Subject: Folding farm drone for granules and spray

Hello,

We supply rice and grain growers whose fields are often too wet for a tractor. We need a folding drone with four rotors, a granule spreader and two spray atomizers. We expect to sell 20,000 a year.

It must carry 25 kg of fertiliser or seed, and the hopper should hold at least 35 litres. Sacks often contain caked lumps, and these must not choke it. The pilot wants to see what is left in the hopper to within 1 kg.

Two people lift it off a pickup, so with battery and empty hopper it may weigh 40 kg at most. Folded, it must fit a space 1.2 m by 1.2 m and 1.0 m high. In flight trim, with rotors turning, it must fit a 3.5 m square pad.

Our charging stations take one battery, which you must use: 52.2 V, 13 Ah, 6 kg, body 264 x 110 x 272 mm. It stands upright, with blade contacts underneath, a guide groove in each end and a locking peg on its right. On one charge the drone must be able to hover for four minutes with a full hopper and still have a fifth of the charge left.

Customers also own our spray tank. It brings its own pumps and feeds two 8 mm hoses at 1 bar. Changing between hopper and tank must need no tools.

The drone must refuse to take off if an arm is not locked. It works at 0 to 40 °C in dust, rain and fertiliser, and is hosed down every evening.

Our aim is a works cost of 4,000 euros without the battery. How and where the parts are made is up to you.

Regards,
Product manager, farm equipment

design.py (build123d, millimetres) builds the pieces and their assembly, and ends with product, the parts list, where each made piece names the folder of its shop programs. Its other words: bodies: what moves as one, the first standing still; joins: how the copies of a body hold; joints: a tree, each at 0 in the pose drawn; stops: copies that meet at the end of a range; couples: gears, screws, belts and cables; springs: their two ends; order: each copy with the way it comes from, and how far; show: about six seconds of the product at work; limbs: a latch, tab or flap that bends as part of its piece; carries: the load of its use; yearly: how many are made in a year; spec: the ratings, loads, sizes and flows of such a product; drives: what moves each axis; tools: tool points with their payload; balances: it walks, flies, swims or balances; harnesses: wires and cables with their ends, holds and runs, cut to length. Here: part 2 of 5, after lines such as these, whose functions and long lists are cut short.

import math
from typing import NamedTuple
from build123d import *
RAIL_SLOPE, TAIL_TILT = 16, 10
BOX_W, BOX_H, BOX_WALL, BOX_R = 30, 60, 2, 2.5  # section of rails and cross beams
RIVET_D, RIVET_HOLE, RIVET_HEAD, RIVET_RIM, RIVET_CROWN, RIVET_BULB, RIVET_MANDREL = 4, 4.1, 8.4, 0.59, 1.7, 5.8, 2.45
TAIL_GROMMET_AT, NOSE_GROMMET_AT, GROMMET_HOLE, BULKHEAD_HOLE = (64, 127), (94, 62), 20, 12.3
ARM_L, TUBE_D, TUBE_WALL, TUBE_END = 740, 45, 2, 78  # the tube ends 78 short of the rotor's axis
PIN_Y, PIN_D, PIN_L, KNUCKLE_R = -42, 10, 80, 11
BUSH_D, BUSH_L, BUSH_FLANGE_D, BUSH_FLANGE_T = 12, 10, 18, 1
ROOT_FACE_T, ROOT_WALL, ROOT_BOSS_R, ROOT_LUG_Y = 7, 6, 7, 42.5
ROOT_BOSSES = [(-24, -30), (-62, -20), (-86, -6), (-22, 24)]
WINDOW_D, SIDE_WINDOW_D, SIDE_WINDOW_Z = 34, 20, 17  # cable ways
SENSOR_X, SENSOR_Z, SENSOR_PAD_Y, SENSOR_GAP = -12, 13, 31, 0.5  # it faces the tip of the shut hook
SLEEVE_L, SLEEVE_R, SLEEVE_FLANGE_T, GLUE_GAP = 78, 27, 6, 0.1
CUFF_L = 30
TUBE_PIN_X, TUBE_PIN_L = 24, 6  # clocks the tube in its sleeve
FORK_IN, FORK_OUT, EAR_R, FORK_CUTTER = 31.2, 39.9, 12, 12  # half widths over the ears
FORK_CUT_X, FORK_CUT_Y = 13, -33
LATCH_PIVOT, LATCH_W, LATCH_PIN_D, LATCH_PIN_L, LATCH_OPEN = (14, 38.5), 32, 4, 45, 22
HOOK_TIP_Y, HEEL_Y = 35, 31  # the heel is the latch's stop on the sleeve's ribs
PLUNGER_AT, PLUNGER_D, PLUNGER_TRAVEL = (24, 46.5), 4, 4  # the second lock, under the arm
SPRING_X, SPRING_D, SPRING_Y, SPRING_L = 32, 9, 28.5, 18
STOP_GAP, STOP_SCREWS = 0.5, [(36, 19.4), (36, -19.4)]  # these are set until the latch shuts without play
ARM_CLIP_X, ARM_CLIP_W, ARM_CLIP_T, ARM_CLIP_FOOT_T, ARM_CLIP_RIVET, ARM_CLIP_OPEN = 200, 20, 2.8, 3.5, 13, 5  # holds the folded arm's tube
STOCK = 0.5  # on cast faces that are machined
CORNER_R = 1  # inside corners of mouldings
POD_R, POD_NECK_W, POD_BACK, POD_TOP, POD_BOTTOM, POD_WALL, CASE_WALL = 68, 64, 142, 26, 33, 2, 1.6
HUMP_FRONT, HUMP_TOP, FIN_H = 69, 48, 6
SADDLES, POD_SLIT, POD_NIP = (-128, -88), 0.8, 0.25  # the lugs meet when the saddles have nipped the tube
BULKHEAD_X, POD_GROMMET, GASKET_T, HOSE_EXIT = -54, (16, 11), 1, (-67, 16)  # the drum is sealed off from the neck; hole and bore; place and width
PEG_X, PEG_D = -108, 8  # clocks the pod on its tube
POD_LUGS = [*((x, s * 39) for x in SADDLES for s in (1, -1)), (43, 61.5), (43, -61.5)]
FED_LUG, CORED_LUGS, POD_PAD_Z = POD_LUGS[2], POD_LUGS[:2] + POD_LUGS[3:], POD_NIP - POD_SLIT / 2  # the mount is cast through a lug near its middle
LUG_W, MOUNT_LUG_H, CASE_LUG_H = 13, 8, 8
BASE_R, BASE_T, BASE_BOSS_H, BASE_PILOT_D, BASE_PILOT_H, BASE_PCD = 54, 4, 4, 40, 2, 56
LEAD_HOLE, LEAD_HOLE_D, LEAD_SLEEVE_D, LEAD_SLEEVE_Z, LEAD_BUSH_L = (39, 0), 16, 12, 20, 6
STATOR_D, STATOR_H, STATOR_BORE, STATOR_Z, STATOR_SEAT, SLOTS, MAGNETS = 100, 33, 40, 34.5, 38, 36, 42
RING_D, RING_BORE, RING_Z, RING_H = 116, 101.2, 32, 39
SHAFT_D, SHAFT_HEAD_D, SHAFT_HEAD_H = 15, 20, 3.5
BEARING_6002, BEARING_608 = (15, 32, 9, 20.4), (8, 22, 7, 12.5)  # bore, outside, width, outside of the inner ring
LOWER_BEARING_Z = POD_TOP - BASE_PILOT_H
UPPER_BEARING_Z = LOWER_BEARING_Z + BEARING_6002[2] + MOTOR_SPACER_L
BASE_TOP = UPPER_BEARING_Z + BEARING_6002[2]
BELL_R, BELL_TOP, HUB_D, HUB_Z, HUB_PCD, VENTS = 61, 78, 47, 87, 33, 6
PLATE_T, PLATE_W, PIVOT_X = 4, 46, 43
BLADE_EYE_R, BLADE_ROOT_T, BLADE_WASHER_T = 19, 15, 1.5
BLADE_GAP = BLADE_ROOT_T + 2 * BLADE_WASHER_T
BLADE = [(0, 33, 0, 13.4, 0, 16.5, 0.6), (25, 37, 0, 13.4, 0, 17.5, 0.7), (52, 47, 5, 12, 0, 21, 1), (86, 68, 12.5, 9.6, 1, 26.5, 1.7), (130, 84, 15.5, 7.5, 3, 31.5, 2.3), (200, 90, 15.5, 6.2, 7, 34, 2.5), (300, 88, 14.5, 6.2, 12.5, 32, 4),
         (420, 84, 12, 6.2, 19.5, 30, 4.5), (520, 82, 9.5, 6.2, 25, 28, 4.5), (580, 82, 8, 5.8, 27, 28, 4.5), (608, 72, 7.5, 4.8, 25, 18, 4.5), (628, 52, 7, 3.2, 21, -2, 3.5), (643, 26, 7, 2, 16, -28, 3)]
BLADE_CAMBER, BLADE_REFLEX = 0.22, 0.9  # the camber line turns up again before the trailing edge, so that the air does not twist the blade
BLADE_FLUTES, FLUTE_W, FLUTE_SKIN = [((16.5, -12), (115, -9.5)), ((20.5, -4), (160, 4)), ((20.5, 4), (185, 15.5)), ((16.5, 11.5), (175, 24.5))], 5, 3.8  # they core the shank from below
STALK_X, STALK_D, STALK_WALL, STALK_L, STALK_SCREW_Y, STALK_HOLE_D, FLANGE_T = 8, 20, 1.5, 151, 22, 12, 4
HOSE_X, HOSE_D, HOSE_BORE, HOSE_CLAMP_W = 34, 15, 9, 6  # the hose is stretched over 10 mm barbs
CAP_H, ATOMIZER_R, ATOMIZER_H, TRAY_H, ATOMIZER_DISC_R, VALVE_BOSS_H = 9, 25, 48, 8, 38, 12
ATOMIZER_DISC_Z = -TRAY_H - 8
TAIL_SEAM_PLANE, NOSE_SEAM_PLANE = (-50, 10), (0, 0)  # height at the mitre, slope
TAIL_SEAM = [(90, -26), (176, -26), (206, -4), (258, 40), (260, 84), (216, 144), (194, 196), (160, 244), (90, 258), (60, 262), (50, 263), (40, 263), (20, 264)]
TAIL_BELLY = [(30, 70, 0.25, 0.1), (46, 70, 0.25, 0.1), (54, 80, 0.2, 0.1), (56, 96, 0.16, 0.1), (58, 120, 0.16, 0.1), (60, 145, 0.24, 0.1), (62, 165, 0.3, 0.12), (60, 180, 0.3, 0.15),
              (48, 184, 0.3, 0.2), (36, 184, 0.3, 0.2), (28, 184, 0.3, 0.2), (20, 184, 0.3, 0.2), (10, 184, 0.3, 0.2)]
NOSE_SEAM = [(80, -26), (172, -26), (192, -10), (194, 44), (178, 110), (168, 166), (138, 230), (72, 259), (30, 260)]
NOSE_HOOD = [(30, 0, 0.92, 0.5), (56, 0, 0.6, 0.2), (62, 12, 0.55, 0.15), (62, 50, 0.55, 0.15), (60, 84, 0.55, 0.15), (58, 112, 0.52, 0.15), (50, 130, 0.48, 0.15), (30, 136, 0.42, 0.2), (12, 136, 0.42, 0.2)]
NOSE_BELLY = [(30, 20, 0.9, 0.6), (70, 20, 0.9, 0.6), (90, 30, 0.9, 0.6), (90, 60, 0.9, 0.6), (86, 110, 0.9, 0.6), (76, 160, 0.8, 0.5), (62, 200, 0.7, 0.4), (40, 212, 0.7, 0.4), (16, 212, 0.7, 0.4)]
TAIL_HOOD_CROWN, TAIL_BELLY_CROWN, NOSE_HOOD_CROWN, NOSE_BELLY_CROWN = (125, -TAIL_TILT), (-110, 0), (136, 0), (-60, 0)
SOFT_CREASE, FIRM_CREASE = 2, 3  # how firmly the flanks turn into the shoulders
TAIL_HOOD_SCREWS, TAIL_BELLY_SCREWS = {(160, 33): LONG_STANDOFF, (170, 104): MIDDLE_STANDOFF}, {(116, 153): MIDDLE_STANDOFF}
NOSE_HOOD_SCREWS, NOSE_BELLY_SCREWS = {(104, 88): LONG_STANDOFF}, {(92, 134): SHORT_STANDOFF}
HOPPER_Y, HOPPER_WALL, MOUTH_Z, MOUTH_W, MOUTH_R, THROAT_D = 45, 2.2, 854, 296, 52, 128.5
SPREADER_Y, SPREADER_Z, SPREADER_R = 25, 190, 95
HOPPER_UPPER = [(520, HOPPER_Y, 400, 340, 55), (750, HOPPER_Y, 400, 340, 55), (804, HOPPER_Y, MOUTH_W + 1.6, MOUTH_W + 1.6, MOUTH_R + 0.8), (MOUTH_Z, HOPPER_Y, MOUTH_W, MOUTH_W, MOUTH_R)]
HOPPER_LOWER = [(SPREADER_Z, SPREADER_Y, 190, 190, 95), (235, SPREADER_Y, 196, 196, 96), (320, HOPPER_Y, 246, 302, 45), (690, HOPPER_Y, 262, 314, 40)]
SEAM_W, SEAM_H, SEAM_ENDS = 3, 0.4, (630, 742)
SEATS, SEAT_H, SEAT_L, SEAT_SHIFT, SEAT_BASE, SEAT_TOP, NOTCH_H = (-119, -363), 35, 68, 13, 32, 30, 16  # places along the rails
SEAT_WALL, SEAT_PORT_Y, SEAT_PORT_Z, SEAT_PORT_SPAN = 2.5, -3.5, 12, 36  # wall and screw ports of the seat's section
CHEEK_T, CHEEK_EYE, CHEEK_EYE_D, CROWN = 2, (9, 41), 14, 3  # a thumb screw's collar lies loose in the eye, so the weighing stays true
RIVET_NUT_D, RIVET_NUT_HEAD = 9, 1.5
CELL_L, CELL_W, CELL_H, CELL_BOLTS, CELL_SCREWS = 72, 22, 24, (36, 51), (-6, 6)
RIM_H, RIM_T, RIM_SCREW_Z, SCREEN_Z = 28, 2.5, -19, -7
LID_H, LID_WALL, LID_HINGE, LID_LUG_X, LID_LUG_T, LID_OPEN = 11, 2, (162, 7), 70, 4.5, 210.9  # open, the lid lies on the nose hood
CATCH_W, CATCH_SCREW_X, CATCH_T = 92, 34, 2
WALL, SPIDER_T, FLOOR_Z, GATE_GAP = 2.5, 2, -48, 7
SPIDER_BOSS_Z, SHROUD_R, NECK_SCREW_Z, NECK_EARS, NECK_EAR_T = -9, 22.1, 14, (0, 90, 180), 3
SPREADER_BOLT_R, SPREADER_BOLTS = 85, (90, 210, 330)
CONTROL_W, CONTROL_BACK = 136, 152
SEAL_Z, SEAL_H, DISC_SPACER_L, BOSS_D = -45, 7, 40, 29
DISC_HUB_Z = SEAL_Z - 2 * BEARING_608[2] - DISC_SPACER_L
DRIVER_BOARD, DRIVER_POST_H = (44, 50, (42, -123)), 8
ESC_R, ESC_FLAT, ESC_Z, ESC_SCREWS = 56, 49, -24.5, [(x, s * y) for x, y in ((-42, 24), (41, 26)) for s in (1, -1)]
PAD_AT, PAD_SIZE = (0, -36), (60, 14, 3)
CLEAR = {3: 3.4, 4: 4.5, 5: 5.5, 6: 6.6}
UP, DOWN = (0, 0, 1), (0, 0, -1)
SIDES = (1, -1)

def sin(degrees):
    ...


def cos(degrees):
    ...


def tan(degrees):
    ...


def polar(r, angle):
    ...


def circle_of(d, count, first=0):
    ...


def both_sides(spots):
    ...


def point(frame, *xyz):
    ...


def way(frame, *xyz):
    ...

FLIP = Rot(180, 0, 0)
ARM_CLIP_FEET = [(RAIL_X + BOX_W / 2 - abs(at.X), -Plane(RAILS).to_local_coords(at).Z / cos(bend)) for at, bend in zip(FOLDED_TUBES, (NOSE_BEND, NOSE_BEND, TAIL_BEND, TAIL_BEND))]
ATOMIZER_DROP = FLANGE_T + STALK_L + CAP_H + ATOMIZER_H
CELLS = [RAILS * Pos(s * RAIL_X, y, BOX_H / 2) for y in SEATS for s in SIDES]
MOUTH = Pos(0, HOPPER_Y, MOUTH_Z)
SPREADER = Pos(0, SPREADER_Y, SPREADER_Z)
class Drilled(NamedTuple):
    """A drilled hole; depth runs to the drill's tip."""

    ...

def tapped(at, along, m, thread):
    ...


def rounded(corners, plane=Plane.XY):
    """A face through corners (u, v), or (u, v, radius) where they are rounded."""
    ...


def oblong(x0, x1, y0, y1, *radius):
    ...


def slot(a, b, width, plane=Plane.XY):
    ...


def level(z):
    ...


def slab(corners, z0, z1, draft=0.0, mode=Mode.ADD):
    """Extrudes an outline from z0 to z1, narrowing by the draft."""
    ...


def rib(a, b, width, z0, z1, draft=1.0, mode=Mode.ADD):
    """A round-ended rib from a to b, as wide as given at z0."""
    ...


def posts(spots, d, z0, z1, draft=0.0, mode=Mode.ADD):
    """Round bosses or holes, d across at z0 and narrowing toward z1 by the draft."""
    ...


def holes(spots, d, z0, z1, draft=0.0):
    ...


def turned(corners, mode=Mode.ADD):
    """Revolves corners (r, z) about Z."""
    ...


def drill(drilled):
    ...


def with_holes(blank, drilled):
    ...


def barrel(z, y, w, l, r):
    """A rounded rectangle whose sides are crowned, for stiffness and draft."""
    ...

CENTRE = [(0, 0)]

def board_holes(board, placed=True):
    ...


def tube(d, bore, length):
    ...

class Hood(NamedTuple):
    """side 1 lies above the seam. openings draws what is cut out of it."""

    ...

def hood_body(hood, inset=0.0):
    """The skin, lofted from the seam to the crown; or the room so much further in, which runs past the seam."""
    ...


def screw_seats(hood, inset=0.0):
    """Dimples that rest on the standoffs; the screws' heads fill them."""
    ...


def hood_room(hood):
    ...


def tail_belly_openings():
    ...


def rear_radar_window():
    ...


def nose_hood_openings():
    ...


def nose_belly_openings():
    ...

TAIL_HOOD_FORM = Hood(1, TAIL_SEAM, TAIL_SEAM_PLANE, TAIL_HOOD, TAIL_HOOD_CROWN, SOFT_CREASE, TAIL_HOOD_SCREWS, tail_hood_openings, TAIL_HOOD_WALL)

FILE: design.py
TAIL_BELLY_FORM = Hood(-1, TAIL_SEAM, TAIL_SEAM_PLANE, TAIL_BELLY, TAIL_BELLY_CROWN, SOFT_CREASE, TAIL_BELLY_SCREWS, tail_belly_openings)
NOSE_HOOD_FORM = Hood(1, NOSE_SEAM, NOSE_SEAM_PLANE, NOSE_HOOD, NOSE_HOOD_CROWN, FIRM_CREASE, NOSE_HOOD_SCREWS, nose_hood_openings)
NOSE_BELLY_FORM = Hood(-1, NOSE_SEAM, NOSE_SEAM_PLANE, NOSE_BELLY, NOSE_BELLY_CROWN, SOFT_CREASE, NOSE_BELLY_SCREWS, nose_belly_openings)


def hood_shell(hood):
    with BuildPart() as shell:
        add(hood_body(hood))
        add(hood_room(hood), mode=Mode.SUBTRACT)
        add([*screw_seats(hood, hood.wall), hood.openings()], mode=Mode.SUBTRACT)
        holes(both_sides(hood.screws), CLEAR[4], 0, hood.side * 150)
    return shell.part


def make_tail_hood():
    return hood_shell(TAIL_HOOD_FORM)


def make_tail_belly_cover():
    with BuildPart() as cover:
        add(hood_shell(TAIL_BELLY_FORM))
        add(rear_radar_window(), mode=Mode.SUBTRACT)
    return cover.part


def make_nose_hood():
    return hood_shell(NOSE_HOOD_FORM)


def make_nose_belly_cover():
    return hood_shell(NOSE_BELLY_FORM)


# ---- Folding joint ----

HOOK_R = LATCH_PIVOT[0] + ROOT_FACE_T


def root_section():
    first, second, third, latch_side = ROOT_BOSSES
    with BuildSketch() as section:
        add(rounded([(-10, 29), (-STOP_GAP, 29), (-STOP_GAP, ROOT_LUG_Y, 2.5), (-10, ROOT_LUG_Y)]))
        with Locations(LATCH_PIVOT):  # the lug's back is an arc about the latch's pin, so no load lifts the hook
            Circle(HOOK_R, mode=Mode.INTERSECT)
        fillet(section.vertices().sort_by_distance((-10, ROOT_LUG_Y, 0))[0], 0.8)
        add(rounded([(-ROOT_FACE_T, PIN_Y), (-STOP_GAP, PIN_Y), (-STOP_GAP, SENSOR_PAD_Y), (latch_side[0], SENSOR_PAD_Y), (latch_side[0], SENSOR_PAD_Y - ROOT_WALL), (-ROOT_FACE_T, SENSOR_PAD_Y - ROOT_WALL)]))
        for a, b in (((-4, -36), first), (first, second), (second, third)):
            add(slot(a, b, ROOT_WALL))
        with Locations((0, PIN_Y)):
            Circle(KNUCKLE_R)
        with Locations(*ROOT_BOSSES):
            Circle(ROOT_BOSS_R)
        offset(amount=1.5)
        offset(amount=-1.5)
    return section.face()


SIDE_WINDOW = (Vector(ROOT_BOSSES[0]) + Vector(ROOT_BOSSES[1])) / 2
SIDE_WINDOW_WAY = (Vector(ROOT_BOSSES[0]) - Vector(ROOT_BOSSES[1])).normalized().rotate(Axis.Z, 90)
ROOT_THREADS = [tapped((x, y, s * BOX_H / 2), (0, 0, -s), 6, 15) for s in SIDES for x, y in ROOT_BOSSES]
ROOT_BORE = Drilled((0, PIN_Y, BOX_H / 2), DOWN, BUSH_D - 0.2, BOX_H + 6, ream=BUSH_D)
ROOT_FACE_HOLES = [tapped((-STOP_GAP, *at), (-1, 0, 0), 5, ROOT_FACE_T + 1) for at in STOP_SCREWS]
SENSOR_THREAD = Drilled((SENSOR_X, SENSOR_PAD_Y, SENSOR_Z), (0, -1, 0), 4.5, ROOT_WALL + 5, 5, ROOT_WALL + 2, pitch=0.5)
ROOT_SIDE_HOLES = [Drilled(tuple(SIDE_WINDOW + (0, 0, s * SIDE_WINDOW_Z) - SIDE_WINDOW_WAY * ROOT_WALL / 2), tuple(SIDE_WINDOW_WAY), SIDE_WINDOW_D, 14) for s in SIDES]


def make_arm_root():
    with BuildPart() as root:
        extrude(root_section(), BOX_H / 2, both=True)
        with BuildSketch(Plane.YZ):
            Circle(WINDOW_D / 2)
        extrude(amount=-ROOT_FACE_T - 1, mode=Mode.SUBTRACT)
        drill([*ROOT_THREADS, ROOT_BORE, *ROOT_FACE_HOLES, *ROOT_SIDE_HOLES, SENSOR_THREAD])
        chamfer(root.edges().filter_by(GeomType.CIRCLE).filter_by(lambda e: abs(e.radius - BUSH_D / 2) < 0.01), 0.5)
    return root.part


def along_arm(x):
    """A plane across the arm: u is y, v is z."""
    return Plane.YZ.offset(x)


def cheek(corners, z0, z1, draft):
    """A lug above and one below, drawn in plan; its faces fall away from the parting at x = 0."""
    reach, fall = 60, 60 * tan(draft)
    with BuildPart() as lug:
        slab(corners, z0, z1)
        extrude(rounded([(0, z0), (reach, z0 + fall), (reach, z1 - fall), (0, z1), (-reach, z1 - fall), (-reach, z0 + fall)], Plane.XZ), 80, both=True, mode=Mode.INTERSECT)
        mirror(about=Plane.XY)
    return lug.part


SLEEVE_BORE = TUBE_D + 2 * GLUE_GAP
LATCH_LUG_Z = LATCH_W / 2 + 6
SLEEVE_HOLES = [Drilled((0, PIN_Y, FORK_OUT), DOWN, PIN_D - 0.2, 2 * FORK_OUT + 5, ream=PIN_D),
                Drilled((*LATCH_PIVOT, LATCH_LUG_Z), DOWN, LATCH_PIN_D - 0.2, 2 * LATCH_LUG_Z + 3, ream=LATCH_PIN_D - 0.02),
                Drilled((SPRING_X, SPRING_Y + 2.5, 0), (0, -1, 0), SPRING_D + 0.5, 5.2),
                Drilled((TUBE_PIN_X, -SLEEVE_R, 0), (0, 1, 0), LATCH_PIN_D - 0.2, 9, ream=LATCH_PIN_D - 0.02),
                *(tapped((*PLUNGER_AT, s * LATCH_LUG_Z), (0, 0, -s), 6, 8) for s in SIDES)]


def arm_sleeve_casting():
    t, top = SLEEVE_FLANGE_T, FORK_OUT + STOCK
    with BuildPart() as sleeve:
        revolve(rounded([(0, 0), (SLEEVE_L, 0), (SLEEVE_L, SLEEVE_R - SLEEVE_L * tan(1), 1), (0, SLEEVE_R)]), Axis.X)
        extrude(rounded([(-29, -38, 3), (8, -32, 8), (28.5, -23, 6), (28.5, 23, 6), (8, 32, 8), (-29, 38, 3)], along_arm(0)), t, dir=(1, 0, 0), taper=2)
        add(cheek([(-EAR_R, PIN_Y - EAR_R, EAR_R - 1), (0, PIN_Y - EAR_R - 0.5), (8, PIN_Y - EAR_R, 10), (42, -29.5, 2.5), (42, -24, 2.5), (0, -23), (0, PIN_Y + EAR_R + 0.5), (-EAR_R, PIN_Y + EAR_R, EAR_R - 1)], FORK_IN - STOCK, top, 0.9))
        for s in SIDES:  # webs lead the ears' load into the barrel
            loft([slot((-16, s * 18), (-26.5, s * 34), 8.4, along_arm(0)), slot((-16, s * 18), (-25.8, s * 33), 6.8, along_arm(45)), slot((-15, s * 16.5), (-15.7, s * 17.5), 3.6, along_arm(SLEEVE_L - 12))], ruled=True)
        add(cheek([(0, 8), (32, 10), (PLUNGER_AT[0] + 6.5, PLUNGER_AT[1] + 6.5, 6), (0, PLUNGER_AT[1] + 7.5)], LATCH_W / 2 + 0.35, LATCH_LUG_Z + 0.3, 1.2))
        loft([rounded(oblong(-2.4, 2.4, -31, 31), along_arm(1)), rounded(oblong(-1.5, 1.5, -25, 25), along_arm(SLEEVE_L - 4))])  # ribs above and below
        for s in SIDES:  # the spring sits in a seat bored into these ribs
            loft([rounded(oblong(0, HEEL_Y, s * 1.8, s * 6.2, 0.8), along_arm(0)), rounded(oblong(0, HEEL_Y - 0.8, s * 2.5, s * 5.5, 0.8), along_arm(SPRING_X + 6))])
        mouth = SLEEVE_BORE / 2 - 0.25
        revolve(rounded([(0, 0), (SLEEVE_L, 0), (SLEEVE_L, mouth), (t + STOCK, mouth - (SLEEVE_L - t) * tan(1)), (t + STOCK, WINDOW_D / 2 + 0.5), (0, WINDOW_D / 2)]), Axis.X, mode=Mode.SUBTRACT)
    return sleeve.part


def make_arm_sleeve():
    r = SLEEVE_BORE / 2
    with BuildPart() as sleeve:
        add(arm_sleeve_casting())
        revolve(rounded([(SLEEVE_FLANGE_T, 0), (SLEEVE_L, 0), (SLEEVE_L, r + 0.6), (SLEEVE_L - 0.6, r), (SLEEVE_FLANGE_T, r)]), Axis.X, mode=Mode.SUBTRACT)
        for s in SIDES:  # the ears' faces
            for z, to in ((FORK_IN - FORK_CUTTER / 2, FORK_CUT_Y), (FORK_OUT + FORK_CUTTER / 2, 12)):
                extrude(slot((-66, s * z), (to, s * z), FORK_CUTTER, along_arm(FORK_CUT_X)), 40, dir=(-1, 0, 0), mode=Mode.SUBTRACT)
        drill(SLEEVE_HOLES)
    return sleeve.part


def make_sleeve_cuff():
    """Fairs the sleeve into the tube, and covers the bond line."""
    r = SLEEVE_BORE / 2
    with BuildPart() as cuff:
        turned([(r + 0.3, 0), (SLEEVE_R - 1.5, 0), (r + 1, CUFF_L, 0.6), (r - 0.05, CUFF_L)])
    return cuff.part


def latch_section():
    """From the hook's ramp over the heel and the pin's boss to the thumb's tail, whose nose stops on the sleeve's ribs."""
    (x, y), bridge, back = LATCH_PIVOT, ROOT_LUG_Y + 0.6, LATCH_PIVOT[1] + 13
    with BuildSketch() as throat:
        add(rounded(oblong(-10, 3, HEEL_Y, bridge)))
        with Locations(LATCH_PIVOT):
            Circle(HOOK_R + 0.03, mode=Mode.INTERSECT)
        fillet(throat.vertices(), 0.6)
    with BuildSketch() as section:
        add(rounded([(-21, bridge + 1.5, 1), (-14, HOOK_TIP_Y, 1), (3, HOOK_TIP_Y), (3, HEEL_Y - 0.05, 0.6), (8, HEEL_Y - 0.1, 0.6), (x - 3.5, y - 4.6, 2), (x + 5, y - 4.6, 4), (x + 8, y + 3.5, 3), (x + 13, y + 5, 3),
                     (x + 23.8, y + 5.5, 0.8), (x + 23.8, y + 0.72, 0.5), (x + 29, y + 2.82, 1), (x + 29, back, 6), (-4, back, 12)]))
        add(throat.sketch, mode=Mode.SUBTRACT)
    return section.face()


LATCH_HOLES = [Drilled((*LATCH_PIVOT, LATCH_W / 2), DOWN, LATCH_PIN_D - 0.1, LATCH_W + 3, ream=LATCH_PIN_D + 0.05), Drilled((SPRING_X, SPRING_Y + SPRING_L - 3, 0), (0, 1, 0), SPRING_D + 0.5, 5.7),
               Drilled((*PLUNGER_AT, LATCH_W / 2), DOWN, PLUNGER_D + 0.3, LATCH_W + 3)]


def make_arm_latch():
    with BuildPart() as latch:
        extrude(latch_section(), LATCH_W / 2, both=True)
        drill(LATCH_HOLES)
    return latch.part


SPRING_WIRE, SPRING_FREE_L = 1.1, 22


def make_latch_spring():
    # The coil's envelope
    return tube(SPRING_D, SPRING_D - 2 * SPRING_WIRE, SPRING_L)


def arm_clip_moulding(k):
    """A ribbed bracket from the rail to a C. The upper jaw springs over the tube."""
    (x, y), r, t = ARM_CLIP_FEET[k], (TUBE_D + ARM_CLIP_T) / 2 + 0.2, ARM_CLIP_T + 0.4
    tip = Vector(polar(r, 63))
    corners = [(x + 2, y + 20), polar(r, 170), polar(r, 245), (x + 2, y - 20)]
    with BuildSketch() as jaws:
        SlotArc(Edge.make_three_point_arc(tip, (-r, 0), (0, -r)), t)
        add([slot(tip, tip + Vector(polar(11, 35)), t), slot((0, -r), (10, -r - 3), t)])
    with BuildPart() as clip:
        slab(corners, 0, WALL / 2)
        holes(CENTRE, 2 * r, 0, WALL)
        extrude(jaws.sketch, ARM_CLIP_W / 2, dir=UP, taper=2.5)
        for a, b in (corners[:2], corners[2:]):
            rib(a, b, 2.8, 0, 7)
        slab(oblong(x, x + ARM_CLIP_FOOT_T + 0.1, y - 22, y + 22, 1), 0, ARM_CLIP_RIVET + 6, 0.5)
        fillet(clip.faces().filter_by(Plane.XY).filter_by_position(Axis.Z, 1, WALL).sort_by(SortBy.AREA)[-1].edges(), CORNER_R)
        mirror(about=Plane.XY)
    return clip.part


def arm_clip_holes(k):
    x, y = ARM_CLIP_FEET[k]
    return [Drilled((x, y, s * ARM_CLIP_RIVET), (1, 0, 0), RIVET_HOLE, ARM_CLIP_FOOT_T + 3) for s in SIDES]


def make_front_arm_clip():
    return with_holes(arm_clip_moulding(0), arm_clip_holes(0))


def make_rear_arm_clip():
    return with_holes(arm_clip_moulding(2), arm_clip_holes(2))


# ---- Motor pod ----

def pod_drum(height, draft, inset):
    """From the split plane to a height above or below it."""
    z, r = height - math.copysign(inset, height), POD_R - inset
    turned([(0, 0), (r, 0), (r - abs(z) * tan(draft), z, 6 - inset), (0, z)])


def pod_neck(x0, x1, width, height, inset):
    z = height - math.copysign(inset, height)
    with BuildPart() as neck:
        slab(oblong(x0 + inset, x1 - inset, inset - width / 2, width / 2 - inset, 9 - inset), 0, z, 3)
        fillet(neck.edges().filter_by_position(Axis.Z, z - 0.01, z + 0.01), 4.5 - inset)
    return neck.part


def mount_body(inset=0.0):
    with BuildPart() as body:
        pod_drum(POD_TOP, 8, inset)
        add(pod_neck(-100, -30, POD_NECK_W - 12, POD_TOP - 2, inset))
        add(pod_neck(-POD_BACK, -HUMP_FRONT, POD_NECK_W, HUMP_TOP, inset))
    return body.part


def case_body(inset=0.0):
    with BuildPart() as body:
        pod_drum(-POD_BOTTOM, 16, inset)
        add(pod_neck(-POD_BACK, -30, POD_NECK_W, 1.5 - POD_BOTTOM, inset))
    return body.part


def tube_room():
    return Solid.make_cylinder(TUBE_D / 2, 150, Plane((-TUBE_END, 0, 0), z_dir=(-1, 0, 0)))


def grommet_room():
    return Solid.make_cylinder(POD_GROMMET[0] / 2, 8, along_arm(BULKHEAD_X - 4))


def pod_shell(body, side, lug_h):
    """A half with its lugs, its bulkhead and the two saddles that grip the tube."""
    with BuildPart() as room:
        add(body(POD_WALL if side > 0 else CASE_WALL))
        for x, half in (*((x, 2) for x in SADDLES), (BULKHEAD_X, 1.4)):
            extrude(rounded([(x - half, 0), (x + half, 0), (x + half + 1, side * 60), (x - half - 1, side * 60)], Plane.XZ), 50, both=True, mode=Mode.SUBTRACT)
    with BuildPart() as shell:
        add(body())
        for x, y in POD_LUGS:
            rib((x if x < 0 else x * 0.75, y * 0.75), (x, y), LUG_W, 0, side * lug_h, 3)
        add([room.part, tube_room(), grommet_room()], mode=Mode.SUBTRACT)
        split(bisect_by=level(side * POD_SLIT / 2), keep=Keep.TOP if side > 0 else Keep.BOTTOM)
    return shell.part


def gasket_outline(inset):
    return Rot(0, 0, 180) * flatted(2 * (POD_R - inset), 2 - BULKHEAD_X - inset, 0).face()


GASKET_INSETS = (0.2, 4)


def make_pod_gasket():
    """Runs round the drum and along the bulkhead, and butts on the grommet. The lugs squeeze it by nearly half."""
    with BuildPart() as gasket:
        for inset, mode in zip(GASKET_INSETS, (Mode.ADD, Mode.SUBTRACT)):
            extrude(gasket_outline(inset), GASKET_T, dir=UP, mode=mode)
        slab(oblong(-POD_R, 0, -POD_GROMMET[0] / 2, POD_GROMMET[0] / 2), 0, GASKET_T, mode=Mode.SUBTRACT)
    return gasket.part


def make_lead_bush():
    """Seals the motor's lead sleeve in the pod's roof."""
    return tube(LEAD_HOLE_D + 1, LEAD_SLEEVE_D, LEAD_BUSH_L)


BASE_SCREWS = circle_of(BASE_PCD, 4, 45)


def motor_mount_casting():
    with BuildPart() as mount:
        add(pod_shell(mount_body, 1, MOUNT_LUG_H))
        posts(POD_LUGS, LUG_W - 1, POD_SLIT / 2, POD_PAD_Z, 20)
        for y in range(-21, 22, 7):
            rib((11 - POD_BACK, y), (-HUMP_FRONT - 10, y), 2.6, HUMP_TOP - 0.5, HUMP_TOP + FIN_H, 4)
        holes(CENTRE, BASE_PILOT_D - 2 * STOCK, POD_TOP, POD_TOP - 5, 6)
        holes([LEAD_HOLE], LEAD_HOLE_D + 1, POD_TOP, POD_TOP - 5, 6)
        holes(CORED_LUGS, 3.8, POD_PAD_Z, MOUNT_LUG_H, 3.5)
    return mount.part


MOUNT_HOLES = [*(Drilled((x, y, POD_TOP), DOWN, CLEAR[5], 6) for x, y in BASE_SCREWS), *(tapped((x, y, MOUNT_LUG_H), DOWN, 5, MOUNT_LUG_H + 2) for x, y in POD_LUGS)]


def make_motor_mount():
    with BuildPart() as mount:
        add(motor_mount_casting())
        holes(CENTRE, BASE_PILOT_D, POD_TOP, POD_TOP - 5)
        drill(MOUNT_HOLES)
    return mount.part


STALK_SCREWS = [(STALK_X, s * STALK_SCREW_Y) for s in SIDES]
CASE_FLOOR = CASE_WALL - POD_BOTTOM
CASE_HOLES = [*(tapped((x, y, ESC_Z), DOWN, 3, 5.4) for x, y in ESC_SCREWS), Drilled((-80, 0, -POD_BOTTOM), UP, 3, 6)]  # the last drains the neck
STALK_HOLES = [*(tapped((x, y, -POD_BOTTOM), UP, 4, 8) for x, y in STALK_SCREWS), Drilled((STALK_X, 0, -POD_BOTTOM), UP, STALK_HOLE_D, 7), Drilled((HOSE_EXIT[0], HOSE_EXIT[1] / 2 + 4, -POD_BOTTOM), UP, HOSE_EXIT[1], 10)]


def controller_case_casting():
    (x, y), (w, l, t) = PAD_AT, PAD_SIZE
    with BuildPart() as case:
        add(pod_shell(case_body, -1, CASE_LUG_H))
        holes(POD_LUGS, CLEAR[5] + 0.8, 0, -CASE_LUG_H, 4)
        posts(ESC_SCREWS, 7.5, CASE_FLOOR - 0.5, ESC_Z, 4)
        posts([(PEG_X, 0)], PEG_D + 0.15, CASE_FLOOR + 1, TUBE_WALL - TUBE_D / 2, 1)
        posts(STALK_SCREWS, 9, CASE_FLOOR - 0.5, ESC_Z - t, 5)
        slab(oblong(x - w / 2 - 0.5, x + w / 2 + 0.5, y - l / 2 - 0.5, y + l / 2 + 0.5, 2), CASE_FLOOR - 0.5, ESC_Z - t, 6)  # heat goes out through this step
        for y in range(-21, 22, 7):
            rib((-47, y), (-16, y), 2.6, 0.5 - POD_BOTTOM, -POD_BOTTOM - 3, 5)
    return case.part


def make_front_controller_case():
    with BuildPart() as case:
        add(controller_case_casting())
        drill(CASE_HOLES)
    return case.part


def make_rear_controller_case():
    with BuildPart() as case:
        add(controller_case_casting())
        drill(CASE_HOLES + STALK_HOLES)
    return case.part


# ---- Motor and rotor ----

BASE_HOLES = [tapped((x, y, POD_TOP), UP, 5, 10) for x, y in BASE_SCREWS]
STATOR_FIT, STATOR_FIT_TOP, STATOR_RELIEF_D = STATOR_BORE + 0.06, 53, STATOR_BORE - 0.3  # the press ends short of both bearings
# Both bearings are sealed, with C3 clearance. The lower one is pressed in and takes the thrust; the upper one slides in, clear of its seat's floor, and is bonded where the shaft sets it.
BASE_BORE, LOWER_SEAT_D, UPPER_SEAT_D, UPPER_SEAT_Z = 28, BEARING_6002[1] - 0.012, BEARING_6002[1] + 0.04, UPPER_BEARING_Z - 0.3


def motor_base_casting():
    flange, seat, low = POD_TOP + BASE_T, BEARING_6002[1] / 2 - STOCK, LOWER_BEARING_Z - STOCK
    lower_step, upper_step = LOWER_BEARING_Z + BEARING_6002[2] - STOCK, UPPER_SEAT_Z + STOCK
    with BuildPart() as base:
        turned([(seat, low), (BASE_PILOT_D / 2 + 0.3, low), (BASE_PILOT_D / 2 + STOCK, POD_TOP - STOCK), (BASE_R, POD_TOP - STOCK), (BASE_R - 0.2, flange - 2.4, 1), (33, flange), (22.6, flange, 1.5), (22.2, STATOR_SEAT + STOCK),
                (STATOR_BORE / 2 + 1, STATOR_SEAT + STOCK), (STATOR_BORE / 2 + 0.4, BASE_TOP + STOCK), (seat, BASE_TOP + STOCK), (seat - 0.5, upper_step), (BASE_BORE / 2, upper_step), (BASE_BORE / 2 + 0.9, lower_step), (seat - 0.5, lower_step)])
        for x, y in BASE_SCREWS:
            rib((x * 0.8, y * 0.8), (x, y), 10, flange - 1, flange + BASE_BOSS_H, 4)
        posts([LEAD_HOLE], LEAD_HOLE_D + 6, flange - 3, flange, 4)
        holes(BASE_SCREWS, 3.8, POD_TOP - STOCK, flange + BASE_BOSS_H, 3.5)
        holes([LEAD_HOLE], LEAD_HOLE_D + 0.8, POD_TOP - STOCK, flange, 5)
    return base.part


def make_motor_base():
    seat, slip, r, relief, pilot, low = LOWER_SEAT_D / 2, UPPER_SEAT_D / 2, STATOR_FIT / 2, STATOR_RELIEF_D / 2, BASE_PILOT_D / 2 - 0.03, LOWER_BEARING_Z
    with BuildPart() as base:
        add(motor_base_casting())
        turned([(0, UPPER_SEAT_Z), (slip, UPPER_SEAT_Z), (slip, BASE_TOP - 0.5), (slip + 0.5, BASE_TOP), (relief - 0.5, BASE_TOP), (relief, BASE_TOP - 1), (relief, STATOR_FIT_TOP + 1), (r, STATOR_FIT_TOP),
                (r, STATOR_SEAT), (30, STATOR_SEAT), (30, 80), (0, 80)], Mode.SUBTRACT)
        turned([(0, low + BEARING_6002[2]), (seat, low + BEARING_6002[2]), (seat, low + 0.5), (seat + 0.5, low), (pilot - 0.5, low), (pilot, low + 0.5), (pilot, POD_TOP), (60, POD_TOP), (60, 10), (0, 10)], Mode.SUBTRACT)
        drill(BASE_HOLES)
    return base.part


HUB_SCREWS = circle_of(HUB_PCD, 4, 45)
BELL_HOLES = [tapped((x, y, HUB_Z), DOWN, 5, 12) for x, y in HUB_SCREWS]
BELL_SKIRT, RING_TOP = BASE_TOP - 2, RING_Z + RING_H


def motor_bell_casting():
    top, under, seat = HUB_Z + STOCK, BELL_TOP - 3, RING_D / 2 - STOCK
    with BuildPart() as bell:
        turned([(SHAFT_D / 2 - 0.3, BASE_TOP - STOCK), (10, BASE_TOP - STOCK), (10.8, top - 4, 1), (HUB_D / 2 - 3, top - 4, 1), (HUB_D / 2 - 2.4, under, 2), (seat - 2.6, under, 1.5), (seat - 2.3, RING_TOP - STOCK), (seat - 0.3, RING_TOP - STOCK),
                (seat, BELL_SKIRT), (BELL_R, BELL_SKIRT), (BELL_R - 0.4, BELL_TOP, 4), (HUB_D / 2 + 0.5, BELL_TOP, 2), (HUB_D / 2, top), (SHAFT_D / 2 - 1.1, top)])
        for x, y in HUB_SCREWS:
            rib((x * 0.75, y * 0.75), (x * 1.12, y * 1.12), 9.5, top - 3, under + 2, 4)
        holes(HUB_SCREWS, 3.9, under + 2, top, 3)
        for k in range(VENTS):
            a = k * 360 / VENTS
            rib(polar(PIVOT_X, a - 10), polar(PIVOT_X, a + 10), 20, under - 0.5, BELL_TOP + 0.5, 6, Mode.SUBTRACT)
    return bell.part


def make_motor_bell():
    r, seat = SHAFT_D / 2, RING_D / 2 + 0.03
    with BuildPart() as bell:
        add(motor_bell_casting())
        turned([(0, 60), (seat + 0.5, 60), (seat + 0.5, BELL_SKIRT), (seat, BELL_SKIRT + 0.5), (seat, RING_TOP), (30, RING_TOP), (30, BASE_TOP), (r, BASE_TOP), (r, HUB_Z - 0.5), (r + 0.5, HUB_Z), (30, HUB_Z), (30, 95), (0, 95)], Mode.SUBTRACT)
        drill(BELL_HOLES)
    return bell.part


SHAFT_END, SHAFT_TOP = LOWER_BEARING_Z + 0.3, HUB_Z + SHAFT_HEAD_H
JOURNAL_R, HUB_FIT_R = SHAFT_D / 2 + 0.003, SHAFT_D / 2 + 0.025  # k5 in the bearings, 0.05 tight in the bell
MOTOR_SHAFT = [(JOURNAL_R - 0.5, SHAFT_END), (JOURNAL_R, SHAFT_END + 1), (JOURNAL_R, BASE_TOP + 0.5), (HUB_FIT_R, BASE_TOP + 1.5), (HUB_FIT_R, HUB_Z), (SHAFT_HEAD_D / 2 - 0.02, HUB_Z), (SHAFT_HEAD_D / 2 - 0.02, SHAFT_TOP - 0.5), (SHAFT_HEAD_D / 2 - 0.52, SHAFT_TOP)]
SHAFT_THREAD, SHAFT_BORE = tapped((0, 0, SHAFT_END), UP, 6, 16), Drilled((0, 0, SHAFT_TOP), DOWN, 9, 43)


def make_motor_shaft():
    with BuildPart() as shaft:
        turned([(0, SHAFT_END), *MOTOR_SHAFT, (0, SHAFT_TOP)])
        drill([SHAFT_THREAD, SHAFT_BORE])
    return shaft.part


PLATE_OUTLINE = [(s * x, s * y, r) for s in SIDES for x, y, r in ((20, -PLATE_W / 2, 20), (PIVOT_X + 15, -13, 14), (PIVOT_X + 15, 13, 14), (20, PLATE_W / 2, 20))]
PLATE_PIVOTS = both_sides([(PIVOT_X, 0)])


def make_blade_plate():
    with BuildPart() as plate:
        slab(PLATE_OUTLINE, 0, PLATE_T)
        holes(CENTRE, SHAFT_HEAD_D + 0.1, 0, PLATE_T)
        holes(HUB_SCREWS, CLEAR[5], 0, PLATE_T)
        holes(PLATE_PIVOTS, PIN_D, 0, PLATE_T)
    return plate.part


SPACER_BORE = 22
SPACER_HOLES = [Drilled((x, y, BLADE_GAP), DOWN, d, BLADE_GAP + 4) for d, spots in ((CLEAR[5], HUB_SCREWS), (9, circle_of((HUB_D + SPACER_BORE) / 2, 4))) for x, y in spots]

def make_hub_spacer():
    with BuildPart() as spacer:
        add(tube(HUB_D, SPACER_BORE, BLADE_GAP))
        drill(SPACER_HOLES)
    return spacer.part


def aerofoil_point(station, f, side, hand):
    """At the fraction f of the chord: on the back (side 1), the face (-1) or the camber line (0)."""
    x, chord, pitch, thick, rise, lead, fineness = station
    crest = 1 / (1 + 2 * fineness)  # a tenth of the chord along the outer blade, which brings the mass forward
    half = thick / 2 * math.sqrt(abs(f) / crest) * (abs(1 - f) / (1 - crest)) ** fineness + 0.5 * f
    u, v = lead - f * chord, BLADE_CAMBER * min(1, pitch / 6) * chord * (f * (1 - f) * (BLADE_REFLEX - f) - 0.09) + side * half
    return Vector(x, hand * (u * cos(pitch) - v * sin(pitch)), rise + u * sin(pitch) + v * cos(pitch))


def aerofoil(station, hand):
    steps = [(k / 8) ** 2 for k in range(9)]
    points = [*(aerofoil_point(station, f, 1, hand) for f in reversed(steps)), *(aerofoil_point(station, f, -1, hand) for f in steps[1:])]
    return Wire([Edge.make_spline(points, parameters=list(range(len(points)))), Edge.make_line(points[-1], points[0])])


def even(rows, count):
    """Rows at even steps, on curves that pass through the given ones and never overshoot them."""
    rates = [[(v - u) / (b[0] - a[0]) for u, v in zip(a, b)] for a, b in zip(rows, rows[1:])]
    slopes = [rates[0], *([2 * p * q / (p + q) if p * q > 0 else 0 for p, q in zip(a, b)] for a, b in zip(rates, rates[1:])), rates[-1]]

    def row(x):
        k = sum(r[0] < x for r in rows[1:-1])
        h = rows[k + 1][0] - rows[k][0]
        t = (x - rows[k][0]) / h
        return [(1 + 2 * t) * (1 - t) ** 2 * a + t * (1 - t) ** 2 * h * p + t * t * (3 - 2 * t) * b + t * t * (t - 1) * h * q for a, b, p, q in zip(rows[k], rows[k + 1], slopes[k], slopes[k + 1])]

    return [row(rows[0][0] + (rows[-1][0] - rows[0][0]) * i / count) for i in range(count + 1)]


BLADE_STATIONS = even(BLADE, 28)


def blade_skin(hand):
    return Solid.make_loft([aerofoil(station, hand) for station in BLADE_STATIONS])


def blade_form(hand):
    """The blade with its eye, which is cored from both sides."""
    r, z = BLADE_EYE_R, BLADE_ROOT_T / 2
    with BuildSketch(level(z)) as pockets:
        Circle(r - 2.8)
        Circle(PIN_D / 2 + 3.3, mode=Mode.SUBTRACT)
        for turn in (0, 90):
            Rectangle(2 * r, 2.6, rotation=turn, mode=Mode.SUBTRACT)
        fillet(pockets.vertices(), 1.2)
    with BuildPart() as cores:
        extrude(pockets.sketch, z - 1.8, dir=DOWN, taper=1.5)
        fillet(cores.edges().group_by(Axis.Z)[0], CORNER_R)
    with BuildPart() as vane:
        add(blade_skin(hand))
        holes(CENTRE, 2 * r - 3, -z, z)
    with BuildPart() as form:
        turned([(0, -z), (0.15 - r, -z), (-r, -1), (-r, 1), (0.15 - r, z), (0, z)])
        holes(CENTRE, PIN_D + 0.2, -z, z)
        add([cores.part, FLIP * cores.part], mode=Mode.SUBTRACT)
        add(vane.part)
    return form.part


def blade_flutes(hand):
    with BuildPart() as flutes:
        for ends in BLADE_FLUTES:
            rib(*((x, hand * y) for x, y in ends), FLUTE_W, -15, 20)
        add(Pos(0, 0, -FLUTE_SKIN) * blade_skin(hand), mode=Mode.INTERSECT)
    return flutes.part


def blade(hand):
    with BuildPart() as piece:
        add(blade_form(hand))
        add(blade_flutes(hand), mode=Mode.SUBTRACT)
    return piece.part


def make_ccw_blade():
    return blade(1)


def make_cw_blade():
    return blade(-1)


# ---- Atomizer ----

def make_stalk_flange():
    r = STALK_D / 2
    with BuildPart() as flange:
        slab([(0, -STALK_SCREW_Y - 14, 6), (19, 0, 15), (0, STALK_SCREW_Y + 14, 6), (-19, 0, 15)], 0, -FLANGE_T, 2)
        turned([(r + 0.05, -FLANGE_T), (r + 3.2, -FLANGE_T), (r + 2.7, -26, 1), (r + 0.25, -26)])
        holes(CENTRE, STALK_HOLE_D, 0, -FLANGE_T)
        holes([(0, s * STALK_SCREW_Y) for s in SIDES], CLEAR[4], 0, -FLANGE_T)
    return flange.part


def make_stalk():
    return tube(STALK_D, STALK_D - 2 * STALK_WALL, STALK_L)


def make_atomizer_cap():
    r, rim = STALK_D / 2, ATOMIZER_R - 0.8
    with BuildPart() as cap:
        turned([(rim, 0), (rim - 0.2, 4, 2), (r + 3, CAP_H + 2, 2), (r + 2.6, CAP_H + 20, 1), (r + 0.25, CAP_H + 20), (r + 0.05, CAP_H), (6, CAP_H), (6, CAP_H - 2), (r + 3, CAP_H - 2), (rim - 3.6, 2.4), (rim - 3.4, -3), (rim - 1.8, -3), (rim - 1.7, 0)])
    return cap.part


def tray_outline(z, inset=0.0):
    with BuildSketch(level(z)) as sketch:
        big, small = ATOMIZER_R + 1 - inset, 10 - inset
        a = math.degrees(math.acos((big - small) / HOSE_X))
        (x0, y0), (x1, y1) = polar(big, a), polar(small, a)
        with BuildLine():
            ThreePointArc((x0, y0), (-big, 0), (x0, -y0))
            Line((x0, -y0), (HOSE_X + x1, -y1))
            ThreePointArc((HOSE_X + x1, -y1), (HOSE_X + small, 0), (HOSE_X + x1, y1))
            Line((HOSE_X + x1, y1), (x0, y0))
        make_face()
    return sketch.sketch


ATOMIZER_SCREWS = [(0, 9.5), (0, -9.5)]
VALVE_THREAD = tapped((HOSE_X, 0, VALVE_BOSS_H), DOWN, 10, VALVE_BOSS_H + 3)


def atomizer_body_moulding():
    r = ATOMIZER_R
    with BuildPart() as body:
        loft([tray_outline(0), tray_outline(WALL, 0.1)])
        loft([tray_outline(0, 2.15), tray_outline(-1.2, 2.4)])  # the tongue locates the tray for welding
        loft([tray_outline(0, 3.5), tray_outline(-1.2, 3.3)], mode=Mode.SUBTRACT)
        turned([(0, 1), (r, 1), (r - 0.8, ATOMIZER_H), (0, ATOMIZER_H)])
        posts([(HOSE_X, 0)], 15.5, 1, VALVE_BOSS_H, 1)
        rib((r - 2, 0), (HOSE_X - 6, 0), 3, 1, VALVE_BOSS_H - 1)
        turned([(0, WALL), (r - 2.9, WALL, 1), (r - 2.4, ATOMIZER_H), (0, ATOMIZER_H)], Mode.SUBTRACT)
        holes([(HOSE_X, 0)], 8.3, VALVE_BOSS_H, 0, 0.7)
        holes(CENTRE, 8.2, 0, WALL)
        holes(ATOMIZER_SCREWS, CLEAR[3], 0, WALL)
    return body.part


def make_atomizer_body():
    return with_holes(atomizer_body_moulding(), [VALVE_THREAD])


def make_feed_tray():
    with BuildPart() as tray:
        loft([tray_outline(0), tray_outline(-TRAY_H, 1.5)])
        loft([tray_outline(0, 2), tray_outline(2 - TRAY_H, 3.1)], mode=Mode.SUBTRACT)
        fillet(tray.edges().filter_by_position(Axis.Z, 1 - TRAY_H, 3 - TRAY_H), CORNER_R)
        holes(CENTRE, 17, 0, -TRAY_H)
    return tray.part


def flatted(d, flat, z):
    """A round with one flat, so far from its middle."""
    with BuildSketch(level(z)) as sketch:
        Circle(d / 2)
        with Locations((flat + d / 2, 0)):
            Rectangle(d, d, mode=Mode.SUBTRACT)
    return sketch.sketch


def make_atomizer_disc():
    z, r = ATOMIZER_DISC_Z + 2, ATOMIZER_DISC_R
    with BuildPart() as disc:
        turned([(0, z - 2), (r, z - 2), (r - 0.1, z), (4.5, z, 1), (4.2, -5), (0, -5)])
        for k in range(8):
            rib(polar(12, 45 * k), polar(r - 9, 45 * k), 1.4, z, z + 3, 2)
        posts(circle_of(2 * r - 6, 24), 2.4, z, z + 4.5, 3)  # teeth that break the film
        holes(CENTRE, 4.5, -5, -10, 2)
        extrude(flatted(3.96, 1.59, z - 2), 6, dir=UP, mode=Mode.SUBTRACT)
    return disc.part


ELBOW_Z, ELBOW_TURN = -14, -40  # under the pod, where a leak cannot reach the controller
HOSE_TOP = ELBOW_Z - 10
HOSE_L = ATOMIZER_DROP + HOSE_TOP - VALVE_BOSS_H - 44


def make_stalk_hose():
    return tube(HOSE_D, HOSE_BORE, HOSE_L)


# ---- Hopper ----

SEAT_FRAMES = [Pos(point(cell, math.copysign(SEAT_SHIFT, cell.position.X), 0, CELL_H)) for cell in CELLS]


def hopper_loft(rows, inset, radius):
    """A body through rows, its turns rounded; or the room inside a wall of that inset."""
    lean = [math.atan2(b[2] + b[3] - a[2] - a[3], 4 * (b[0] - a[0])) for a, b in zip(rows, rows[1:])]
    lifts = [1, *(math.sin((p + q) / 2) / math.cos((p - q) / 2) for p, q in zip(lean, lean[1:])), 0]
    with BuildPart() as body:
        loft([barrel(z + inset * lift, y, w - 2 * inset, l - 2 * inset, r - inset) for (z, y, w, l, r), lift in zip(rows, lifts)], ruled=True)
        for k in range(1, len(rows) - 1):
            z = rows[k][0] + inset * lifts[k]
            fillet(body.edges().filter_by_position(Axis.Z, z - 0.01, z + 0.01), radius + math.copysign(inset, lean[k] - lean[k - 1]))
    return body.part


def ledge_profile(inset):
    """The shoulders' underside from the side: two levels, each notched for its seats."""
    corners = []
    for seat in (SEAT_FRAMES[2], SEAT_FRAMES[0]):
        y, z = seat.position.Y - SEAT_H * tan(RAIL_SLOPE), seat.position.Z + SEAT_H
        corners += [(y - SEAT_TOP / 2 - 10, z - NOTCH_H, 9), (y - SEAT_TOP / 2 - 2.5, z, 5), (y + SEAT_TOP / 2 + 2.5, z, 5), (y + SEAT_TOP / 2 + 10, z - NOTCH_H, 9)]
    low, high = corners[0][1], corners[-1][1]
    with BuildSketch(Plane.YZ) as sketch:
        add(rounded([(-200, low), *corners[:4], (15, low, 30), (100, high, 30), *corners[4:], (300, high), (300, 900), (-200, 900)]))
        if inset:
            offset(amount=-inset)
    return sketch.sketch


def hopper_body(inset=0.0):
    with BuildPart() as funnel:
        add(hopper_loft(HOPPER_LOWER, inset, 25))
        fillet(funnel.edges().group_by(Axis.Z)[0], 4.5 - inset)
    with BuildPart() as body:
        add(hopper_loft(HOPPER_UPPER, inset, 20))
        extrude(ledge_profile(inset), 250, both=True, mode=Mode.INTERSECT)
        fillet([e for e in body.edges() if e.bounding_box().max.Z < 700 and e.geom_type != GeomType.LINE], 6 - inset)
        shoulders = body.part
        add(funnel.part)
        fillet(body.edges().filter_by(lambda e: funnel.part.shell().distance_to(e @ 0.5) < 0.01 and shoulders.shell().distance_to(e @ 0.5) < 0.01), 3 + inset)
        if not inset:  # the bead along the mould's seam
            for s in SIDES:
                y = HOPPER_Y + s * HOPPER_UPPER[0][3] / 2
                slab([(-SEAM_W, y - s * SEAM_H), (SEAM_W, y - s * SEAM_H), (0, y + s * SEAM_H)], *SEAM_ENDS)
    return body.part


def rim_screw_frame(turn, x=0.0):
    """On the outside of the hopper's neck, z outward."""
    return Rot(0, 0, turn) * Pos(x, -MOUTH_W / 2 + RIM_SCREW_Z * tan(1), RIM_SCREW_Z) * Rot(89, 0, 0)


RIM_SCREWS = [rim_screw_frame(turn) for turn in (90, 180, 270)]
CATCH_SCREWS = [rim_screw_frame(0, s * CATCH_SCREW_X) for s in SIDES]
RIM_PLAY, CATCH_PAD = 0.1, 3.2


def neck_holes(frame):
    return [Drilled(tuple(point(frame * at, 0, 0, 4)), tuple(way(frame * at, *DOWN)), CLEAR[4], 10) for at in RIM_SCREWS + CATCH_SCREWS]


def cheek_frame(seat):
    """In the middle of the plate's thickness; its eye lies toward the hopper's middle."""
    side, toward = math.copysign(1, seat.position.X), math.copysign(1, HOPPER_Y - seat.position.Y)
    return seat * Plane((side * (SEAT_L + CHEEK_T) / 2, SEAT_PORT_Y, SEAT_PORT_Z), x_dir=(0, toward, 0), z_dir=(toward, 0, 0)).location


def flank_frame(eye):
    """On the hopper's crowned side behind a cheek's eye, z outward."""
    w, l, r = HOPPER_UPPER[0][2:]
    radius = r + (l / 2 - r - tan(CROWN / 2) * (w / 2 - r)) / sin(CROWN)
    side, angle = math.copysign(1, eye.X), math.degrees(math.acos((eye.Y - HOPPER_Y) / radius))
    return Pos(side * (w / 2 - radius), HOPPER_Y, eye.Z) * Rot(0, 0, 90 - side * angle) * Pos(radius, 0, 0) * Rot(0, 90, 0)


CHEEKS = [cheek_frame(seat) for seat in SEAT_FRAMES]
NECK_LEAN = math.degrees(math.atan2(HOPPER_LOWER[1][2] / 2 - SPREADER_R, HOPPER_LOWER[1][0] - SPREADER_Z))
FLANK_NUTS = [flank_frame(point(at, *CHEEK_EYE, 0)) for at in CHEEKS]
NECK_NUTS = [SPREADER * Rot(0, 0, a) * Pos(SPREADER_R + NECK_SCREW_Z * tan(NECK_LEAN), 0, NECK_SCREW_Z) * Rot(0, 90 + NECK_LEAN, 0) for a in NECK_EARS]
HOPPER_NUT_HOLES = [Drilled(tuple(at.position), tuple(way(at, *DOWN)), RIVET_NUT_D, 10) for at in FLANK_NUTS + NECK_NUTS]


def make_hopper():
    # The blown wall grows to about 5 at the outlet, so all that mates there lies outside it, and the nuts grip up to 7; it is drawn even
    with BuildPart() as hopper:
        add(hopper_body())
        add(hopper_body(HOPPER_WALL), mode=Mode.SUBTRACT)
        holes([(0, SPREADER_Y)], THROAT_D, SPREADER_Z, SPREADER_Z + 5)
        drill(neck_holes(MOUTH) + HOPPER_NUT_HOLES)
    return hopper.part


def mouth_loft(rows, mode=Mode.ADD):
    """Through rows of (height above the mouth, distance outside it)."""
    loft([barrel(z, 0, MOUTH_W + 2 * out, MOUTH_W + 2 * out, MOUTH_R + out) for z, out in rows], ruled=True, mode=mode)


def within_mouth(edge, out):
    """Whether an edge lies no further than this outside the mouth."""
    middle = edge @ 0.5
    return barrel(middle.Z, 0, MOUTH_W + 2 * out, MOUTH_W + 2 * out, MOUTH_R + out).is_inside(middle)


def hinge_lug(x, y0, z0, root):
    """An upright lug round the lid's pin, thickest at z0. At y0 it reaches up to root."""
    (y, z), thick = LID_HINGE, LID_LUG_T
    fall = (z + 6 - z0) * tan(0.6)
    with BuildPart() as lug:
        extrude(rounded([(y0, z0), (y + 6, z0), (y + 5, z + 5, 4.5), (y - 5, z + 5, 2), (y - 9, root), (y0 + 0.3, root)], Plane.YZ.offset(x)), thick, both=True)
        extrude(rounded([(x - thick / 2, z0), (x + thick / 2, z0), (x + thick / 2 - fall, z + 6), (x - thick / 2 + fall, z + 6)], Plane.XZ), 200, both=True, mode=Mode.INTERSECT)
    return lug.part


RIM_PIN_HOLES = [Drilled((s * (LID_LUG_X + 8), *LID_HINGE), (-s, 0, 0), 4, 10) for s in SIDES]
LID_PIN_HOLES = [Drilled((s * (LID_LUG_X + 3), *LID_HINGE), (-s, 0, 0), 4.3, 10) for s in SIDES]


def hopper_rim_moulding():
    out, flare = RIM_PLAY + RIM_T, RIM_H * tan(1)
    with BuildPart() as rim:
        mouth_loft([(-RIM_H, out + flare), (RIM_T, out - RIM_T * tan(1))])
        slab(oblong(-CATCH_W / 2 - 2, CATCH_W / 2 + 2, -MOUTH_W / 2 - CATCH_PAD - flare, 10 - MOUTH_W / 2, 2), -RIM_H, RIM_T, 1)
        add([hinge_lug(s * (LID_LUG_X + LID_LUG_T), MOUTH_W / 2, -RIM_H, 1) for s in SIDES])
        mouth_loft([(-RIM_H, RIM_PLAY + flare), (0.2, RIM_PLAY)], Mode.SUBTRACT)
        mouth_loft([(SCREEN_Z - RIM_T, -4.5), (1, -4)])
        mouth_loft([(SCREEN_Z, -7), (RIM_T, -6.5)], Mode.SUBTRACT)
        fillet(rim.edges().filter_by_position(Axis.Z, SCREEN_Z - 0.01, SCREEN_Z + 0.01), CORNER_R)
        mouth_loft([(SCREEN_Z - RIM_T, -15), (SCREEN_Z, -14.8)], Mode.SUBTRACT)
    return rim.part


def make_hopper_rim():
    return with_holes(hopper_rim_moulding(), neck_holes(Pos()) + RIM_PIN_HOLES)


def lid_crown(inset=0.0):
    top = RIM_T + LID_H - inset
    with BuildPart() as crown:
        mouth_loft([(RIM_T, -2 - inset), (top, -5 - 0.8 * inset)])
        fillet(crown.edges().group_by(Axis.Z)[-1], 4 - inset)
        slab(oblong(inset - 46, 46 - inset, inset - 122, 122 - inset, 14 - inset), top - 1, top + 2, 30)
    return crown.part


def hopper_lid_moulding():
    with BuildPart() as lid:
        mouth_loft([(RIM_T, 2.7), (2 * RIM_T, 2.5)])
        add(lid_crown())
        fillet(lid.edges().filter_by_position(Axis.Z, 2 * RIM_T - 0.01, 2 * RIM_T + 0.01).filter_by(lambda e: within_mouth(e, 0)), CORNER_R)
        add([hinge_lug(s * LID_LUG_X, MOUTH_W / 2 - 8, RIM_T, LID_H - 1) for s in SIDES])
        add(lid_crown(LID_WALL), mode=Mode.SUBTRACT)
    return lid.part


def make_hopper_lid():
    return with_holes(hopper_lid_moulding(), LID_PIN_HOLES)


CATCH_BARB = 2 * RIM_T - RIM_SCREW_Z + 0.3  # above the screws


def make_lid_catch():
    """Lies flat as moulded: y runs up the rim, z outward."""
    t, y = CATCH_T, CATCH_BARB
    with BuildPart() as catch:
        slab([(-CATCH_W / 2, -9, 4), (CATCH_W / 2, -9, 4), (CATCH_W / 2, 7, 4), (18, 7, 3), (18, y + 13, 5), (-18, y + 13, 5), (-18, 7, 3), (-CATCH_W / 2, 7, 4)], 0, t, 2)
        loft([rounded(oblong(-14, 14, y, y + 5)), rounded(oblong(-13.8, 13.8, y + 0.05, y + 1), level(-2))])
        holes(both_sides([(CATCH_SCREW_X, 0)]), CLEAR[4], 0, t)
    return catch.part


# ---- Spreader ----

NECK_BOLTS = [polar(SPREADER_BOLT_R, a) for a in SPREADER_BOLTS]


def sector(r0, r1, middle, angle, z):
    with BuildSketch(level(z)) as sketch:
        Circle(r1)
        Circle(r0, mode=Mode.SUBTRACT)
        Polygon((0, 0), polar(3 * r1, middle - angle / 2), polar(3 * r1, middle + angle / 2), align=None, mode=Mode.INTERSECT)
        fillet([v for v in sketch.vertices() if abs(v.Y) > 1e-6], 3)
    return sketch.sketch


def control_outline(inset=0.0):
    return oblong(inset - CONTROL_W / 2, CONTROL_W / 2 - inset, inset - CONTROL_BACK, -40, 6 - inset)


DRIVER_SCREWS = board_holes(DRIVER_BOARD)[::3]
GLAND_AT, LEAD_NOTCH_X = (15 * tan(1) - CONTROL_W / 2, -102, -15 - SPIDER_T), 24
HOUSING_HOLES = [Drilled(GLAND_AT, (cos(1), 0, sin(1)), BULKHEAD_HOLE, 9), Drilled((LEAD_NOTCH_X, -84, -10), (0, -1, 0), 8, 14)]
DISC_SEAT_D, DISC_SEATS = BEARING_608[1] - 0.08, [(SEAL_Z + SEAL_H, SEAL_Z - BEARING_608[2]), (DISC_HUB_Z, DISC_HUB_Z + BEARING_608[2])]  # mouth, floor
